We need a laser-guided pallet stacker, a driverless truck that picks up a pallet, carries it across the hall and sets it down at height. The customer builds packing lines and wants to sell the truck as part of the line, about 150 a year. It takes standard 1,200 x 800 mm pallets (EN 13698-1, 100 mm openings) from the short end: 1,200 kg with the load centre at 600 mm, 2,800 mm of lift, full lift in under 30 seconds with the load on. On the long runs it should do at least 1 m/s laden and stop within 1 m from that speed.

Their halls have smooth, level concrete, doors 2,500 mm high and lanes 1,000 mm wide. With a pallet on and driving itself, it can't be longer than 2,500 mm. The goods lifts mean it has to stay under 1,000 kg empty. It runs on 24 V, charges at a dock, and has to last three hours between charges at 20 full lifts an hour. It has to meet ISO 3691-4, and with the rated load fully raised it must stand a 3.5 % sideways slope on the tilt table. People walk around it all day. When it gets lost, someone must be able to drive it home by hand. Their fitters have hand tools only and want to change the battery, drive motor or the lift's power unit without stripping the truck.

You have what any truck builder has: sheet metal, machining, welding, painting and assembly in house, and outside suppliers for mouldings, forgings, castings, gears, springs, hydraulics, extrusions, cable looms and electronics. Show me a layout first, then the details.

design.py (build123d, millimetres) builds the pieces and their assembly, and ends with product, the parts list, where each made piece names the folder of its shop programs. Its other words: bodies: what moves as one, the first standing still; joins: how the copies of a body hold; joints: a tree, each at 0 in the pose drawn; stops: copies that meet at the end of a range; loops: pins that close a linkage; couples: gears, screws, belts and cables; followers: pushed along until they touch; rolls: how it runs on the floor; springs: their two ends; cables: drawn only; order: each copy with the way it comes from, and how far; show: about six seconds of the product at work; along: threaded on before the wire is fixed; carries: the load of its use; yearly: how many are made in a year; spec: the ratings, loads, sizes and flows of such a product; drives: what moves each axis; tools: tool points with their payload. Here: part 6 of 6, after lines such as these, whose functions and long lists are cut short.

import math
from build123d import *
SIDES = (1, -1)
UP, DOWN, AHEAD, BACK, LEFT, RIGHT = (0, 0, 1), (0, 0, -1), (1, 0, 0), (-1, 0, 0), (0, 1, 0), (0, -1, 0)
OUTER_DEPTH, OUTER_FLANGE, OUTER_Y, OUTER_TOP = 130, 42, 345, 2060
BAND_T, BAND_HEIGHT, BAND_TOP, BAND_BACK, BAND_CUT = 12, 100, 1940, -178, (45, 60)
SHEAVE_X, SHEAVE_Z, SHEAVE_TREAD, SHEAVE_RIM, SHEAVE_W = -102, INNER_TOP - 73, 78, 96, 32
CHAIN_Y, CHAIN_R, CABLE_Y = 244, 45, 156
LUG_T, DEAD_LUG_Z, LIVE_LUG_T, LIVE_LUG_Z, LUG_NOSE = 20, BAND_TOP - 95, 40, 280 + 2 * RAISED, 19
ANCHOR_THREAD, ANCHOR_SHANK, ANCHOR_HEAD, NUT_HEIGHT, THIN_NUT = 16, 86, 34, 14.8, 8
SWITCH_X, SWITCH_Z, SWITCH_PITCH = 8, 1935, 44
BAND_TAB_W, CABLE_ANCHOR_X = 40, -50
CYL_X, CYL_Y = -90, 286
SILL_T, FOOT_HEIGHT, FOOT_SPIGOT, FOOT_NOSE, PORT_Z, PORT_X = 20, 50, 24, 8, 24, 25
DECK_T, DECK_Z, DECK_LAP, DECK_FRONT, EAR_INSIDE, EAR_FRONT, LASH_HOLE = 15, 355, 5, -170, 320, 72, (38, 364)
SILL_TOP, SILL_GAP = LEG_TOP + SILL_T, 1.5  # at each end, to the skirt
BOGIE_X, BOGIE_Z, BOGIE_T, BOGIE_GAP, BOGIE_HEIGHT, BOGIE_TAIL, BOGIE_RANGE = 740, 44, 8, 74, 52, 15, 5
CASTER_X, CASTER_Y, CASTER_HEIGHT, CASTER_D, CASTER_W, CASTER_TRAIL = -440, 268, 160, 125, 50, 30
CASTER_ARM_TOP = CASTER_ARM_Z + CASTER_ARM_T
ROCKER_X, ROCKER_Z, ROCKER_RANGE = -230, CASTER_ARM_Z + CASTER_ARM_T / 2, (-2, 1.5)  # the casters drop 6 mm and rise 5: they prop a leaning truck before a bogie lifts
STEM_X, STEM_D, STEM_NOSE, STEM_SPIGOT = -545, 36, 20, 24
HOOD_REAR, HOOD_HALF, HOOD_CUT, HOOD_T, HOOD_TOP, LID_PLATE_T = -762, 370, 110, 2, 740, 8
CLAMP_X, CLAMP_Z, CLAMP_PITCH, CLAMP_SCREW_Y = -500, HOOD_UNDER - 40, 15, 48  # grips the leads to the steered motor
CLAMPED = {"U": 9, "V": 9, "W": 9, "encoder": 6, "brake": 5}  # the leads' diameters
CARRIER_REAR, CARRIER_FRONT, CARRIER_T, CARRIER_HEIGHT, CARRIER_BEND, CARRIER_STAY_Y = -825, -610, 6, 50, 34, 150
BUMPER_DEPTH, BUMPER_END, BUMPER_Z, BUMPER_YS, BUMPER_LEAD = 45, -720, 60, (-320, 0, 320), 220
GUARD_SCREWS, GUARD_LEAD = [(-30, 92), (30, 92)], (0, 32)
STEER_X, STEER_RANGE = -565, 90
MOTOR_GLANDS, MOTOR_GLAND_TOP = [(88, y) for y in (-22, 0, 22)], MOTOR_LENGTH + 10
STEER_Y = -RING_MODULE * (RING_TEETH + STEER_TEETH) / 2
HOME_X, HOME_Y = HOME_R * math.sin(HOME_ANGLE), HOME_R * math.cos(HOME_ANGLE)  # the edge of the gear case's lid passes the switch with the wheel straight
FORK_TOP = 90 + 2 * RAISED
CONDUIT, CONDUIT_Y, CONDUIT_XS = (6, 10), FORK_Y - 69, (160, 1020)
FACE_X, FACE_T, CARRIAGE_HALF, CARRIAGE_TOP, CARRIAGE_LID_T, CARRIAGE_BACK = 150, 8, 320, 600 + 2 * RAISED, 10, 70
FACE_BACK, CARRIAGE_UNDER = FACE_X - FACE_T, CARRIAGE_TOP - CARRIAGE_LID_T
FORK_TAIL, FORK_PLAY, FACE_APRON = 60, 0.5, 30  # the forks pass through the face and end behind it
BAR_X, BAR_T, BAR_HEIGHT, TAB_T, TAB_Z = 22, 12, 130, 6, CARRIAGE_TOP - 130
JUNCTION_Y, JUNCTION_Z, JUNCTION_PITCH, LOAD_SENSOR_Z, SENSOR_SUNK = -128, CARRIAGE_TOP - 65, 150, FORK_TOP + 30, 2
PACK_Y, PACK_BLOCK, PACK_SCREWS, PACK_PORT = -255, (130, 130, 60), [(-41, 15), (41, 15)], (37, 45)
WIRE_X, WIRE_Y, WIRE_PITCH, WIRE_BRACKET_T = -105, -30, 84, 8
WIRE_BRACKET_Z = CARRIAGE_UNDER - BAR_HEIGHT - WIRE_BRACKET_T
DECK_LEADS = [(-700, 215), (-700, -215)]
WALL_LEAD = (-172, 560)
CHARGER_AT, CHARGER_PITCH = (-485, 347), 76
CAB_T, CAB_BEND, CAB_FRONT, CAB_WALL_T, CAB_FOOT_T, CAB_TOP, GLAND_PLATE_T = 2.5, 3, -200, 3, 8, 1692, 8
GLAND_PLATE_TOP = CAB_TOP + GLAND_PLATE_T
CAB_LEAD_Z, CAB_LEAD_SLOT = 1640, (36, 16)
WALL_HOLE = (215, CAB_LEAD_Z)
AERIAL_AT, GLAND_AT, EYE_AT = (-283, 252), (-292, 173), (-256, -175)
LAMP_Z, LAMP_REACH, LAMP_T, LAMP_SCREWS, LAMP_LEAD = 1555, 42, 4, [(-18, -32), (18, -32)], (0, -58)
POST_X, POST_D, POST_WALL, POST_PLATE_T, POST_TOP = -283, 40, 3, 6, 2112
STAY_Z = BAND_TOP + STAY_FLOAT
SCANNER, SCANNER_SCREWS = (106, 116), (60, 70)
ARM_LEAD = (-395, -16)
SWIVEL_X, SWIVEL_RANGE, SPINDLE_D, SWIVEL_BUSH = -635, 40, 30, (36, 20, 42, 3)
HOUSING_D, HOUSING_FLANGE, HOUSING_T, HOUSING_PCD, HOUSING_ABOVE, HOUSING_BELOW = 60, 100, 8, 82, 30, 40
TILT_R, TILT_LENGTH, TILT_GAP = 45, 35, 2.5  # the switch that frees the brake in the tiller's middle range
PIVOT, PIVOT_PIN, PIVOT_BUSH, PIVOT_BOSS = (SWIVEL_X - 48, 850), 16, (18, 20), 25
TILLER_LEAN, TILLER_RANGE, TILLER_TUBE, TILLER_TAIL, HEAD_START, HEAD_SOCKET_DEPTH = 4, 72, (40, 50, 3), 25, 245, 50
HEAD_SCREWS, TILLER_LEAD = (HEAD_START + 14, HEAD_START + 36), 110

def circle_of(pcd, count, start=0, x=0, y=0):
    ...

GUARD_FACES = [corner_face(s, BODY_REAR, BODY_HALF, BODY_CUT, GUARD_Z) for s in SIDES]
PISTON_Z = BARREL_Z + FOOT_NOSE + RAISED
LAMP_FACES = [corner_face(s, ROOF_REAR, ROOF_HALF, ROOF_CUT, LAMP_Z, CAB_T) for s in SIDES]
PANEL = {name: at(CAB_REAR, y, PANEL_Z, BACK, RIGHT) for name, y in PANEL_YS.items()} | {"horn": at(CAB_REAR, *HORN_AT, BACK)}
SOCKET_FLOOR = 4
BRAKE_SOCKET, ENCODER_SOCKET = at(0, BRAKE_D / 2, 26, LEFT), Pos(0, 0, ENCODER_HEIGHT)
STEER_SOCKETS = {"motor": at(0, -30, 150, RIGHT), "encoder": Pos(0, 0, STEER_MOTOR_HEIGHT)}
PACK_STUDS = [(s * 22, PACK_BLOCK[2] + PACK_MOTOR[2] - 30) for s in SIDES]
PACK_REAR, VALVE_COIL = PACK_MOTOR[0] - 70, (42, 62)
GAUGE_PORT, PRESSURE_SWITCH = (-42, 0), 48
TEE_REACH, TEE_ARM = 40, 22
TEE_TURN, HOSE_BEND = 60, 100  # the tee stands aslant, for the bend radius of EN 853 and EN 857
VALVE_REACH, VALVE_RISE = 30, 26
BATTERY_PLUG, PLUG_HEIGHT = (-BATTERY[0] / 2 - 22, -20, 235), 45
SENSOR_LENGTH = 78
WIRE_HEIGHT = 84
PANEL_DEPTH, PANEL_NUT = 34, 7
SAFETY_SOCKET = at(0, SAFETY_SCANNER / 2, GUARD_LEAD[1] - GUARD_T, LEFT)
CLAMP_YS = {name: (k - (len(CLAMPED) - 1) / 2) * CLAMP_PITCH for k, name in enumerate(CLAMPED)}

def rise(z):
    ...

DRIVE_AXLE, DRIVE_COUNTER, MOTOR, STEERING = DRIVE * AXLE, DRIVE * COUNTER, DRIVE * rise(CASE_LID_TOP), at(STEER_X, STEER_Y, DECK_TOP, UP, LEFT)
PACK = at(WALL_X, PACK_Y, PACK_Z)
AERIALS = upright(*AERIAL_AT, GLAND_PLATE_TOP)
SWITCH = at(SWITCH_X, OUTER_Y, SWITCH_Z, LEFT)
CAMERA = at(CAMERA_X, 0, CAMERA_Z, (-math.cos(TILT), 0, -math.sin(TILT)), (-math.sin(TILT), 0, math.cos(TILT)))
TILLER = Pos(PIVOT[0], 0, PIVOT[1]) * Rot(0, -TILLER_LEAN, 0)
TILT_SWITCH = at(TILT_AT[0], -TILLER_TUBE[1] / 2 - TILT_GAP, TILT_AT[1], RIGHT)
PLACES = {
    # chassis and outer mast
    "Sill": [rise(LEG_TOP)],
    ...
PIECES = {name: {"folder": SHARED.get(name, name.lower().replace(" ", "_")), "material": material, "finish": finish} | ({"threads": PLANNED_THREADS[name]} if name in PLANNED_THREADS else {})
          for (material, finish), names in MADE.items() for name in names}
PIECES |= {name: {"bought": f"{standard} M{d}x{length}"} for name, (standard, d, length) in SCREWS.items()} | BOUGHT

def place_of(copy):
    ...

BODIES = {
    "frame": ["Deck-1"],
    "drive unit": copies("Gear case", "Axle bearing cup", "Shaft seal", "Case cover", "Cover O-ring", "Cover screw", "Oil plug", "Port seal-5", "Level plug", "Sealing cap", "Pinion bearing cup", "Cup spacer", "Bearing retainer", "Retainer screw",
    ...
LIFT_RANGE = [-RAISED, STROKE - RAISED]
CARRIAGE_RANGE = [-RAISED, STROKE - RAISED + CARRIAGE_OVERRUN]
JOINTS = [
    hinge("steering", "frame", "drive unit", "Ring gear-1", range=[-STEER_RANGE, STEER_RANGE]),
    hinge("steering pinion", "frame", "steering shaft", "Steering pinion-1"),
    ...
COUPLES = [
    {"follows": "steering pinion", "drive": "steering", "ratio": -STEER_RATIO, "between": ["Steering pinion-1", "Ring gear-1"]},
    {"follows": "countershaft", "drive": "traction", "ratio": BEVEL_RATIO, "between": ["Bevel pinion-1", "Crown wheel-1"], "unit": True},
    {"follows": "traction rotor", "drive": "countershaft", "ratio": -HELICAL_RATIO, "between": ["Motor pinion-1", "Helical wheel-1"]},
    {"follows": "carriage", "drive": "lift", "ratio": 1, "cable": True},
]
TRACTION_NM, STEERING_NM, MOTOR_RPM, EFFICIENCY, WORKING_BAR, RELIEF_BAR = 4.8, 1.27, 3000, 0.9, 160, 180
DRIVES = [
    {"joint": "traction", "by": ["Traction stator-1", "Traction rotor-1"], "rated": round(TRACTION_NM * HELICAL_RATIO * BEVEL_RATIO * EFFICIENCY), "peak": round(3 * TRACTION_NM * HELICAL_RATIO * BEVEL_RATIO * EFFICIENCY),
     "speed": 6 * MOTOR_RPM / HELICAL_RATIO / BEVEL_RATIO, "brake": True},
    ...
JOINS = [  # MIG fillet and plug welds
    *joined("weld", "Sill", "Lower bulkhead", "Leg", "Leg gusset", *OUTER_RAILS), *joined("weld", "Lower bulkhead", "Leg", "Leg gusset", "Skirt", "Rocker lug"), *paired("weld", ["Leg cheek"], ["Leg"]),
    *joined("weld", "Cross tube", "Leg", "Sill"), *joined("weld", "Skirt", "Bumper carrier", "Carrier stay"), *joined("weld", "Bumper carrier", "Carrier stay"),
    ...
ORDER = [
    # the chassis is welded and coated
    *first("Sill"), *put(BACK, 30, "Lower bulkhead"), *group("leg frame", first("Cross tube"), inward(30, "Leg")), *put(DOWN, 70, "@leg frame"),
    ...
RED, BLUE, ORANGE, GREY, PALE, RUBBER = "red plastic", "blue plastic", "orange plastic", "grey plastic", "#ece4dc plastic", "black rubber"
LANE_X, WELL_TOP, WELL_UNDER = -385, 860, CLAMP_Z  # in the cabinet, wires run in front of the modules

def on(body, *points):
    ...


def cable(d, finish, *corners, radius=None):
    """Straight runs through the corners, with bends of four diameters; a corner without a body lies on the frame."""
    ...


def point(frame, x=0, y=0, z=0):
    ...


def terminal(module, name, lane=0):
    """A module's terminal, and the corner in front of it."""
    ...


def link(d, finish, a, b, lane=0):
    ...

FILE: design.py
def to_panel(module, name, device, lane=25):
    return cable(5, GREY, *terminal(module, name, lane), point(device, z=-PANEL_DEPTH - 70), point(device, z=-PANEL_DEPTH))


def downward(d, finish, source, x, y, *rest, lane=0):
    """From the cabinet through the well in its floor."""
    return cable(d, finish, *terminal(*source, lane), (LANE_X + lane, y, min(WELL_TOP + lane, terminal(*source)[0][2] - 8 * d)), (x, y, HOOD_TOP + 30), (x, y, WELL_UNDER), *rest)


def chain_strand(y):
    pin, slant = ANCHOR_HEAD + 20, CHAIN_R / math.sqrt(2)
    wrap = [((-CHAIN_R, 0), UP), ((-slant, slant), (1, 0, 1)), ((0, CHAIN_R), AHEAD), ((slant, slant), (1, 0, -1)), ((CHAIN_R, 0), DOWN)]
    return {"d": 11, "finish": "steel", "through": [["frame", [SHEAVE_X - CHAIN_R, y, DEAD_LUG_Z + LUG_T + pin], UP], *[["inner mast", [SHEAVE_X + x, y, SHEAVE_Z + z], way] for (x, z), way in wrap],
                                                    ["carriage", [SHEAVE_X + CHAIN_R, y, LIVE_LUG_Z + LIVE_LUG_T + pin], DOWN]]}


def hose(side):
    slant = (CYL_Y + PACK_Y + PACK_PORT[0]) / math.cos(math.radians(TEE_TURN))
    start, corner = (point(PLACES["Hose tee"][0], side * along, 0, TEE_REACH) for along in (TEE_ARM, slant))
    valve = point(PLACES["Burst valve"][side < 0], 0, VALVE_RISE, VALVE_REACH)
    across = [(*valve[:2], corner[2])] if side > 0 else []
    return cable(14, RUBBER, start, corner, *across, valve, radius=HOSE_BEND)


def junction_port(k):
    y = JUNCTION_Y + 20 * k - 50
    return [(BAR_X - 28, y, JUNCTION_Z - 130 + 8 * k), (BAR_X - 28, y, JUNCTION_Z - 40)]


def carriage_lead(k, plug):
    """Side by side on the pulley; bunched in the glands that grip them at the band and at the carriage."""
    y, top, (dx, dy) = CABLE_Y + 8.5 * (k - 1), SHEAVE_Z + CHAIN_R, circle_of(7.8, 3, -120)[k]
    dead, live = (SHEAVE_X - CHAIN_R + dx, CABLE_Y + dy), (CABLE_ANCHOR_X + dx, CABLE_Y + dy)
    start = [*terminal("IO board", plug, 45), (LANE_X + 70, y, CAB_LEAD_Z), (dead[0], y, CAB_LEAD_Z), (*dead, BAND_TOP - BAND_HEIGHT - 60), (*dead, BAND_TOP - BAND_HEIGHT + 15)]
    return cable(6.5, GREY, *start, *on("inner mast", (SHEAVE_X - CHAIN_R, y, top), (SHEAVE_X + CHAIN_R, y, top)),
                 *on("carriage", (*live, TAB_Z + 45), (*live, TAB_Z - 70), *junction_port(k + 3)), radius=CHAIN_R)


def fork_lead(side, k):
    x, y, z = point(PLACES["Fork sensor"][side < 0], z=SENSOR_LENGTH)
    _, beside, under = point(PLACES["Fork conduit"][side < 0])
    behind = FACE_BACK - FORK_TAIL - 20
    return cable(5, RUBBER, *on("carriage", (x, y, z), (x - 110, y, z), (CONDUIT_XS[1] + 25, beside, under), (behind, beside, under), (behind, beside, FORK_TOP + 120),
                                (BAR_X + 20, beside, FORK_TOP + 220), *junction_port(k)))


def plugged(copy, place, run=40):
    """The last corner of a lead, and its end in a keyed socket."""
    return [point(place_of(copy) * place, z=z) for z in (run, SOCKET_FLOOR)]


def scanner_lead(side, name):
    face, (x, y) = GUARD_FACES[side < 0], DECK_LEADS[side < 0]
    return downward(6, GREY, ("Safety controller", name), -474, side * 132, (-490, side * 190, 650), (x, y, 640), (x, y, 300), point(face, *GUARD_LEAD, -50),
                    plugged(f"Safety scanner-{1 + (side < 0)}", SAFETY_SOCKET)[1], lane=30)


def to_the_sill(d, finish, name, well, beside, *rest, lane):
    """Between battery and power pack, and through the bulkhead."""
    y, z = WALL_LEAD[0] + beside, WALL_LEAD[1]
    return downward(d, finish, ("Safety controller", name), *well, (-440, y, z + 30), (-380, y, z), (-162, y, z), (-162, y, 300), *rest, lane=lane)


def to_the_tiller(d, finish, source, y, *rest, lane):
    return downward(d, finish, source, -474, y, (-520, y - 30, 640), (SWIVEL_X, y - 30, 630), *rest, lane=lane)


def lamp_lead(k):
    face = LAMP_FACES[k]
    return cable(4, GREY, *terminal("IO board", f"lamp {k + 1}", 35), point(face, *LAMP_LEAD, -60), point(face, *LAMP_LEAD, LAMP_REACH), point(face, 0, -PANEL_DEPTH, LAMP_REACH))


def roof_lead(d, finish, source, side, dy, *rest):
    x, y = GLAND_AT[0], side * GLAND_AT[1] + dy
    return cable(d, finish, *terminal(*source, 55), (x, y, CAB_TOP - 110), (x, y, GLAND_PLATE_TOP + 80), *rest, radius=60)


def steered_lead(name, finish, source, *rest, lane=0):
    """Through the clamp, then in a slack loop to the motor: 400 mm of lead or more, where full lock asks for 280."""
    y = CLAMP_YS[name]
    x = STEER_X + 3 + y
    return downward(CLAMPED[name], finish, source, -452, y, (x, y, CLAMP_Z), (x, y + 140, CLAMP_Z), (x, y + 140, rest[0][2]), *on("drive unit", *rest), lane=lane)


def motor_lead(phase, gland):
    return steered_lead(phase, ORANGE, ("Traction inverter", phase), point(MOTOR, *gland, MOTOR_GLAND_TOP + 110), point(MOTOR, *gland, MOTOR_GLAND_TOP))


PLUG_X, PLUG_Y, PLUG_Z = point(PLACES["Battery plug"][0], z=PLUG_HEIGHT)
PUMP_STUDS = [point(PACK, PACK_REAR, y, z) for y, z in PACK_STUDS]
COIL = point(PACK, -PACK_BLOCK[0] - VALVE_COIL[1], -VALVE_COIL[0], PACK_BLOCK[2] / 2)
NAV_PLUGS = [point(PLACES["Navigation scanner"][0], -SCANNER[0] / 2 - 14, s * 22, 20) for s in SIDES]
ARM_X, ARM_Y = ARM_LEAD
BRAKE_PLUG = plugged("Brake magnet-1", BRAKE_SOCKET, 32)
SPARE_COIL = [(x, y, STAY_Z + POST_PLATE_T + 5 + 2 * k) for k, (x, y) in enumerate(2 * circle_of(82, 4, -135, -225, -42))]

# Supply rails
#   24 V traction, 25 mm2: battery > plug > 160 A slow fuse > main contactor > traction inverter (80 A, 240 A for seconds), and pump contactor > pump motor (140 A for 25 s).
#   24 V steering, 6 mm2: main contactor > 40 A fuse > steering drive (20 A).
#   24 V charging, 16 mm2, 80 A: socket > charge contactor > 100 A fuse > plug > battery. The socket is dead until the truck has docked.
#   24 V key, 2 A: 15 A fuse > key switch > the key inputs of both drives, which precharge their capacitors and keep logic and encoders alive through a stop.
#   24 V control, isolated, 8 A: 15 A fuse > converter (switched by the key's other pole) > safety controller, computer, network switch, IO board.
#   5 V, 0.1 A: on the IO board, for its controller and CAN transceiver.
# Loads and inputs
#   traction inverter: motor phases U, V, W, and the motor encoder.     steering drive: steering motor, and its absolute encoder. Each loops its encoder on to the safety controller.
#   IO board outputs: pump and charge contactor coils (0.5 A), lowering valve (0.8 A), horn, two lamps.
#   IO board inputs: steering home switch, mast limit switch, two fork-tip sensors and the load sensor by way of the junction box.
#   safety controller inputs: three stop buttons, reset, bumper, three safety scanners, the tiller's tilt switch, speed, steering angle, fork height, slack chain switch,
#     and the mirror contacts of the main and pump contactors: it does not restart on a welded one.
#   safety controller outputs, each on two channels: torque off on both drives, main contactor coil (0.5 A), brake (1 A, clamped at 48 V so that it bites at once), and the IO board's
#     "enable" rail for pump contactor and valve. A stop cuts the torque, drops both contactors, applies the brake and shuts the valve; a slack chain ends lowering.
#     It sets the scanners' fields by speed and steering, and allows only 0.3 m/s with the forks over 500 mm, or forks first with a load or with the fork tops under 300 mm.
#     The truck drives itself forks first only with the fork tops at 300 mm or more, but for the last creep into a pallet.
#   computer, on CAN: inverter, steering drive, IO board, tiller head, tiller angle sensor; on Ethernet: scanner, camera, safety controller; display, aerials.
CABLES = [
    *[chain_strand(s * CHAIN_Y + dy) for s in SIDES for dy in (-7, 0, 7)],
    hose(1), hose(-1),
    cable(1, "steel", (WIRE_X, WIRE_Y, SILL_TOP + WIRE_HEIGHT), *on("carriage", (WIRE_X, WIRE_Y, WIRE_BRACKET_Z - 32))),
    # power
    downward(10, RED, ("Fuse holder", "in"), PLUG_X - 4, PLUG_Y - 20, (PLUG_X, PLUG_Y - 20, PLUG_Z)),
    downward(10, RUBBER, ("Traction inverter", "minus"), PLUG_X - 4, PLUG_Y + 20, (PLUG_X, PLUG_Y + 20, PLUG_Z), lane=12),
    link(10, RED, ("Fuse holder", "out"), ("Main contactor", "in")), link(10, RED, ("Main contactor", "out"), ("Traction inverter", "plus")),
    link(10, RED, ("Main contactor", "out"), ("Pump contactor", "in"), 14),
    link(6, RED, ("Main contactor", "out"), ("Fuse holder", "steering in"), 20), link(6, RED, ("Fuse holder", "steering out"), ("Steering drive", "plus"), 25),
    link(6, RUBBER, ("Traction inverter", "minus"), ("Steering drive", "minus"), 34),
    *[downward(10, finish, source, -430, y, (-430, y, 600), (-430, stud[1], 600), (-430, *stud[1:]), stud) for finish, source, y, stud in
      ((RED, ("Pump contactor", "out"), -130, PUMP_STUDS[1]), (RUBBER, ("Traction inverter", "minus"), -100, PUMP_STUDS[0]))],
    *[downward(8, finish, source, x, y, (x, y, 625), (CHARGER_AT[0] + 12 * s, CHARGER_AT[1], 625), (CHARGER_AT[0] + 12 * s, CHARGER_AT[1], HOOD_TOP), lane=26)
      for s, finish, source, x, y in ((1, RED, ("Charge contactor", "in"), -428, 130), (-1, RUBBER, ("Traction inverter", "minus"), -440, 146))],
    link(8, RED, ("Charge contactor", "out"), ("Fuse holder", "charge"), 8),
    *[motor_lead(phase, gland) for phase, gland in zip("UVW", MOTOR_GLANDS)],
    steered_lead("encoder", GREY, ("Traction inverter", "encoder"), *plugged("Encoder body-1", ENCODER_SOCKET, 30), lane=22),
    steered_lead("brake", GREY, ("Safety controller", "brake"), (*BRAKE_PLUG[0][:2], 580), *BRAKE_PLUG, lane=40),
    downward(8, ORANGE, ("Steering drive", "motor"), -452, -118, (-470, STEER_Y, 600), *plugged("Steering motor-1", STEER_SOCKETS["motor"], 65)),
    downward(6, GREY, ("Steering drive", "encoder"), -452, -90, (-480, -125, 660), *plugged("Steering motor-1", STEER_SOCKETS["encoder"], 60)),
    # control supply
    link(5, RED, ("Fuse holder", "control"), ("Converter", "in"), 24), link(5, RUBBER, ("Traction inverter", "minus"), ("Converter", "in"), 42),
    link(5, BLUE, ("Converter", "safety"), ("Safety controller", "power")), link(5, BLUE, ("Converter", "computer"), ("Computer", "power"), 8),
    link(5, BLUE, ("Converter", "switch"), ("Network switch", "power"), 16), link(5, BLUE, ("Converter", "board"), ("IO board", "power")),
    to_panel("Converter", "key", PANEL["key"], 50), to_panel("Fuse holder", "control", PANEL["key"], 58), to_panel("Traction inverter", "key", PANEL["key"], 66),
    link(5, RED, ("Traction inverter", "key"), ("Steering drive", "key"), 18),
    # outputs
    link(4, GREY, ("IO board", "charge coil"), ("Charge contactor", "coil"), 22), link(4, GREY, ("IO board", "pump coil"), ("Pump contactor", "coil"), 30),
    downward(5, GREY, ("IO board", "valve"), -440, -80, (-455, -200, 580), (-420, COIL[1], 570), (-420, *COIL[1:]), COIL, lane=48),
    to_panel("IO board", "horn", PANEL["horn"], 42), lamp_lead(0), lamp_lead(1),

    # stop circuit
    *[to_panel("Safety controller", f"stop {k + 1}", device, 10 + 7 * k) for k, device in enumerate(PLACES["Stop button"])], to_panel("Safety controller", "reset", PANEL["reset"], 32),
    *[link(5, "yellow plastic", ("Safety controller", name), other, 44 + 6 * k) for k, (name, other) in enumerate({
        "traction off": ("Traction inverter", "torque off"), "steering off": ("Steering drive", "torque off"), "speed": ("Traction inverter", "encoder out"), "angle": ("Steering drive", "encoder out"),
        "main coil": ("Main contactor", "coil"), "main mirror": ("Main contactor", "mirror"), "pump mirror": ("Pump contactor", "mirror")}.items())],
    link(5, RED, ("Safety controller", "board"), ("IO board", "enable"), 24), scanner_lead(1, "left"), scanner_lead(-1, "right"),
    to_the_sill(6, GREY, "front", (-452, -62), 4, (-162, 15, 230), *plugged("Safety scanner-3", SAFETY_SOCKET, 45), lane=54),
    to_the_sill(5, "violet plastic", "height", (-474, -105), -4, (WIRE_X - 20, -130, SILL_TOP + 40), (WIRE_X - 20, WIRE_Y - 26, SILL_TOP + 40), lane=64),
    downward(4, RUBBER, ("Safety controller", "slack"), -428, -62, (-425, -185, 580), *plugged("Slack chain switch-1", rise(PRESSURE_SWITCH), 45), lane=62),
    downward(5, RUBBER, ("Safety controller", "bumper"), -452, 132, (-480, 175, 600), (-692, BUMPER_LEAD, 595), (-692, BUMPER_LEAD, BUMPER_Z), (CARRIER_REAR - 3, BUMPER_LEAD, BUMPER_Z), lane=38),
    to_the_tiller(4, RUBBER, ("Safety controller", "tilt"), -50, (SWIVEL_X, -4, 630),
             *on("yoke", (SWIVEL_X, -4, 815), (SWIVEL_X + 30, -25, 835), (SWIVEL_X + 20, -70, 855), point(TILT_SWITCH, z=TILT_LENGTH + 30), point(TILT_SWITCH, z=TILT_LENGTH)), lane=46),
    # buses and sensors
    link(5, "violet plastic", ("Computer", "can"), ("IO board", "can"), 32), link(5, "violet plastic", ("IO board", "can"), ("Traction inverter", "can"), 50),
    link(5, "violet plastic", ("Traction inverter", "can"), ("Steering drive", "can"), 56),
    link(5, "green plastic", ("Computer", "network"), ("Network switch", "computer")), link(5, "green plastic", ("Safety controller", "network"), ("Network switch", "safety"), 40),
    to_panel("Computer", "display", PANEL["display"], 5),
    *[cable(4, RUBBER, *terminal("Computer", f"aerial {2 - k}", 20), point(place, z=-PANEL_DEPTH - 60), point(place, z=-PANEL_DEPTH)) for k, place in enumerate(AERIALS)],
    downward(5, RUBBER, ("IO board", "home"), -452, 110, (-452, 110, 580), (STEER_X + HOME_X, HOME_Y, 500), point(PLACES["Home switch"][0], z=SENSOR_LENGTH), lane=58),
    to_the_tiller(7, RUBBER, ("Computer", "tiller"), -66, (SWIVEL_X, 2.5, 610), *on("yoke", (SWIVEL_X, 2.5, PIVOT[1] + 50)),
             *on("tiller", point(TILLER, 60, 0, TILLER_LEAD - 12), point(TILLER, 0, 0, TILLER_LEAD + 6), point(TILLER, 0, 0, HEAD_START + HEAD_SOCKET_DEPTH)), lane=70),
    to_the_tiller(4, GREY, ("Computer", "tiller"), -82, (SWIVEL_X, -75, 686), (SWIVEL_X, -HOUSING_D / 2 - 1, 686), lane=78),
    cable(4, RUBBER, *terminal("IO board", "limit", 60), (-300, *WALL_HOLE), (-165, *WALL_HOLE), (-160, OUTER_Y + 8, 1650), (20, OUTER_Y + 6, 1740), (60, OUTER_Y + 6, 1800), (62, OUTER_Y + 24, SWITCH_Z),
          point(SWITCH, 16, 0, 22), radius=30),
    *[carriage_lead(k, plug) for k, plug in enumerate(["fork 1", "fork 2", "load"])], fork_lead(1, 2), fork_lead(-1, 0),
    cable(5, RUBBER, *on("carriage", point(PLACES["Fork sensor"][2], z=SENSOR_LENGTH), (40, 0, LOAD_SENSOR_Z), (20, -20, LOAD_SENSOR_Z + 120), *junction_port(1))),
    # the open loops round the post
    roof_lead(7, PALE, ("Network switch", "scanner"), -1, 3, (-385, -85, 2030), (-410, -72, NAV_PLUGS[1][2]), (-400, *NAV_PLUGS[1][1:]), NAV_PLUGS[1]),
    roof_lead(5, RUBBER, ("Converter", "switch"), -1, -4, (-345, -100, 1900), (ARM_X, ARM_Y, 2020), (ARM_X, ARM_Y, NAV_PLUGS[0][2]), (-440, ARM_Y, NAV_PLUGS[0][2]), (-440, *NAV_PLUGS[0][1:]), NAV_PLUGS[0]),
    roof_lead(7, PALE, ("Network switch", "camera"), 1, 3, (-215, 255, 1840), (-195, 165, 1990), (-250, 135, 2040), (-330, 40, 2020), (-410, 15, 2040), point(CAMERA, 0, 15, -60), point(CAMERA, 0, 15, -28)),
    roof_lead(6, PALE, ("Converter", "computer"), 1, -4, (-335, 245, 1830), (-352, 150, 1960), (-335, 20, 1965), (-315, -71, 1955), *SPARE_COIL[1:], (-290, -75, 1985), (-350, -40, 2005), (-420, 32, 2035), point(CAMERA, 0, 32, -55), point(CAMERA, 0, 32, -28)),
]

product = {
    "name": "Autonomous pallet stacker",
    "yearly": 150,
    "pieces": PIECES,
    "bodies": BODIES,
    "joins": JOINS,
    "joints": JOINTS,
    "stops": [
        {"joint": "lift", "at": LIFT_RANGE[0], "between": ["Piston-1", "Cylinder foot-1"]}, {"joint": "lift", "at": LIFT_RANGE[1], "between": ["Piston-1", "Gland-1"]},
        {"joint": "carriage", "at": CARRIAGE_RANGE[1], "between": ["Guide roller-5", "Carriage stop screw-1"]},
        {"joint": "caster rocker", "at": ROCKER_RANGE[0], "between": ["Caster arm-1", "Stem washer-1"]}, {"joint": "caster rocker", "at": ROCKER_RANGE[1], "between": ["Caster arm-1", "Spring stem-1"]},
        *[{"joint": f"bogie {k}", "at": s * BOGIE_RANGE, "between": [f"Bogie plate-{k}", f"Leg-{k}"]} for k in (1, 2) for s in SIDES],
        {"joint": "tiller", "at": 0, "between": ["Tiller arm-1", "Tiller stop-1"]}, {"joint": "tiller", "at": TILLER_RANGE, "between": ["Tiller arm-1", "Tiller stop-2"]},
        {"joint": "tiller swivel", "at": -SWIVEL_RANGE, "between": ["Swivel stop-1", "Swivel stop screw-1"]}, {"joint": "tiller swivel", "at": SWIVEL_RANGE, "between": ["Swivel stop-1", "Swivel stop screw-2"]},
    ],
    "loops": [{"between": ["spring tube", "tiller"], "at": list(place_of("Gas spring tube-1").position), "axis": LEFT}],
    "couples": COUPLES,
    "springs": [{"copy": f"Caster spring-{k}", "from": ["caster rocker", [STEM_X, s * CASTER_Y, CASTER_ARM_TOP]], "to": ["frame", [STEM_X, s * CASTER_Y, DECK_Z]]} for k, s in enumerate(SIDES, 1)],
    "followers": [{"joint": "detent", "between": ["Detent ball-1", "Top plate-1"], "toward": -1}],
    "drives": DRIVES,
    "tools": [{"on": "Fork-1", "at": [FACE_X + 600, 0, FORK_TOP], "payload_kg": 1200}],
    "rolls": {"along": AHEAD, "driven_by": "traction",
              "wheels": [["traction", "Drive tyre-1"], *[[f"load roller {k}", f"Load roller-{k}"] for k in (1, 2, 3, 4)], *[[f"caster wheel {k}", f"Caster wheel-{k}"] for k in (1, 2)]]},
    "carries": [{"on": ["Fork-1", "Fork-2"], "newtons": 11800}],
    "cables": CABLES,
    "order": ORDER,
    "show": [
        {"move": {"traction": 360}, "seconds": 1.2}, {"move": {"lift": 1200}, "seconds": 2}, {"move": {"lift": 0}, "seconds": 1.6}, {"move": {"traction": 0}, "seconds": 1.2},
        {"move": {"steering": 63, "tiller swivel": 28, "tiller": 55}, "seconds": 0.8}, {"move": {"steering": -63, "tiller swivel": -28}, "seconds": 0.8}, {"move": {"steering": 0, "tiller swivel": 0}, "seconds": 0.6}, {"move": {"tiller": 0}, "seconds": 0.5},
    ],
    "spec": {"grams": 800000,
             "volts": 24, "loads": [{"in": "Cylinder barrel-1", "bar": RELIEF_BAR}],
             "flows": [{"of": "oil", "bar": WORKING_BAR, "in": [CYL_X - 13, s * CYL_Y, SILL_TOP + PORT_Z], "out": [CYL_X, s * CYL_Y, PISTON_Z - 10], "bore": 8} for s in SIDES]},
}
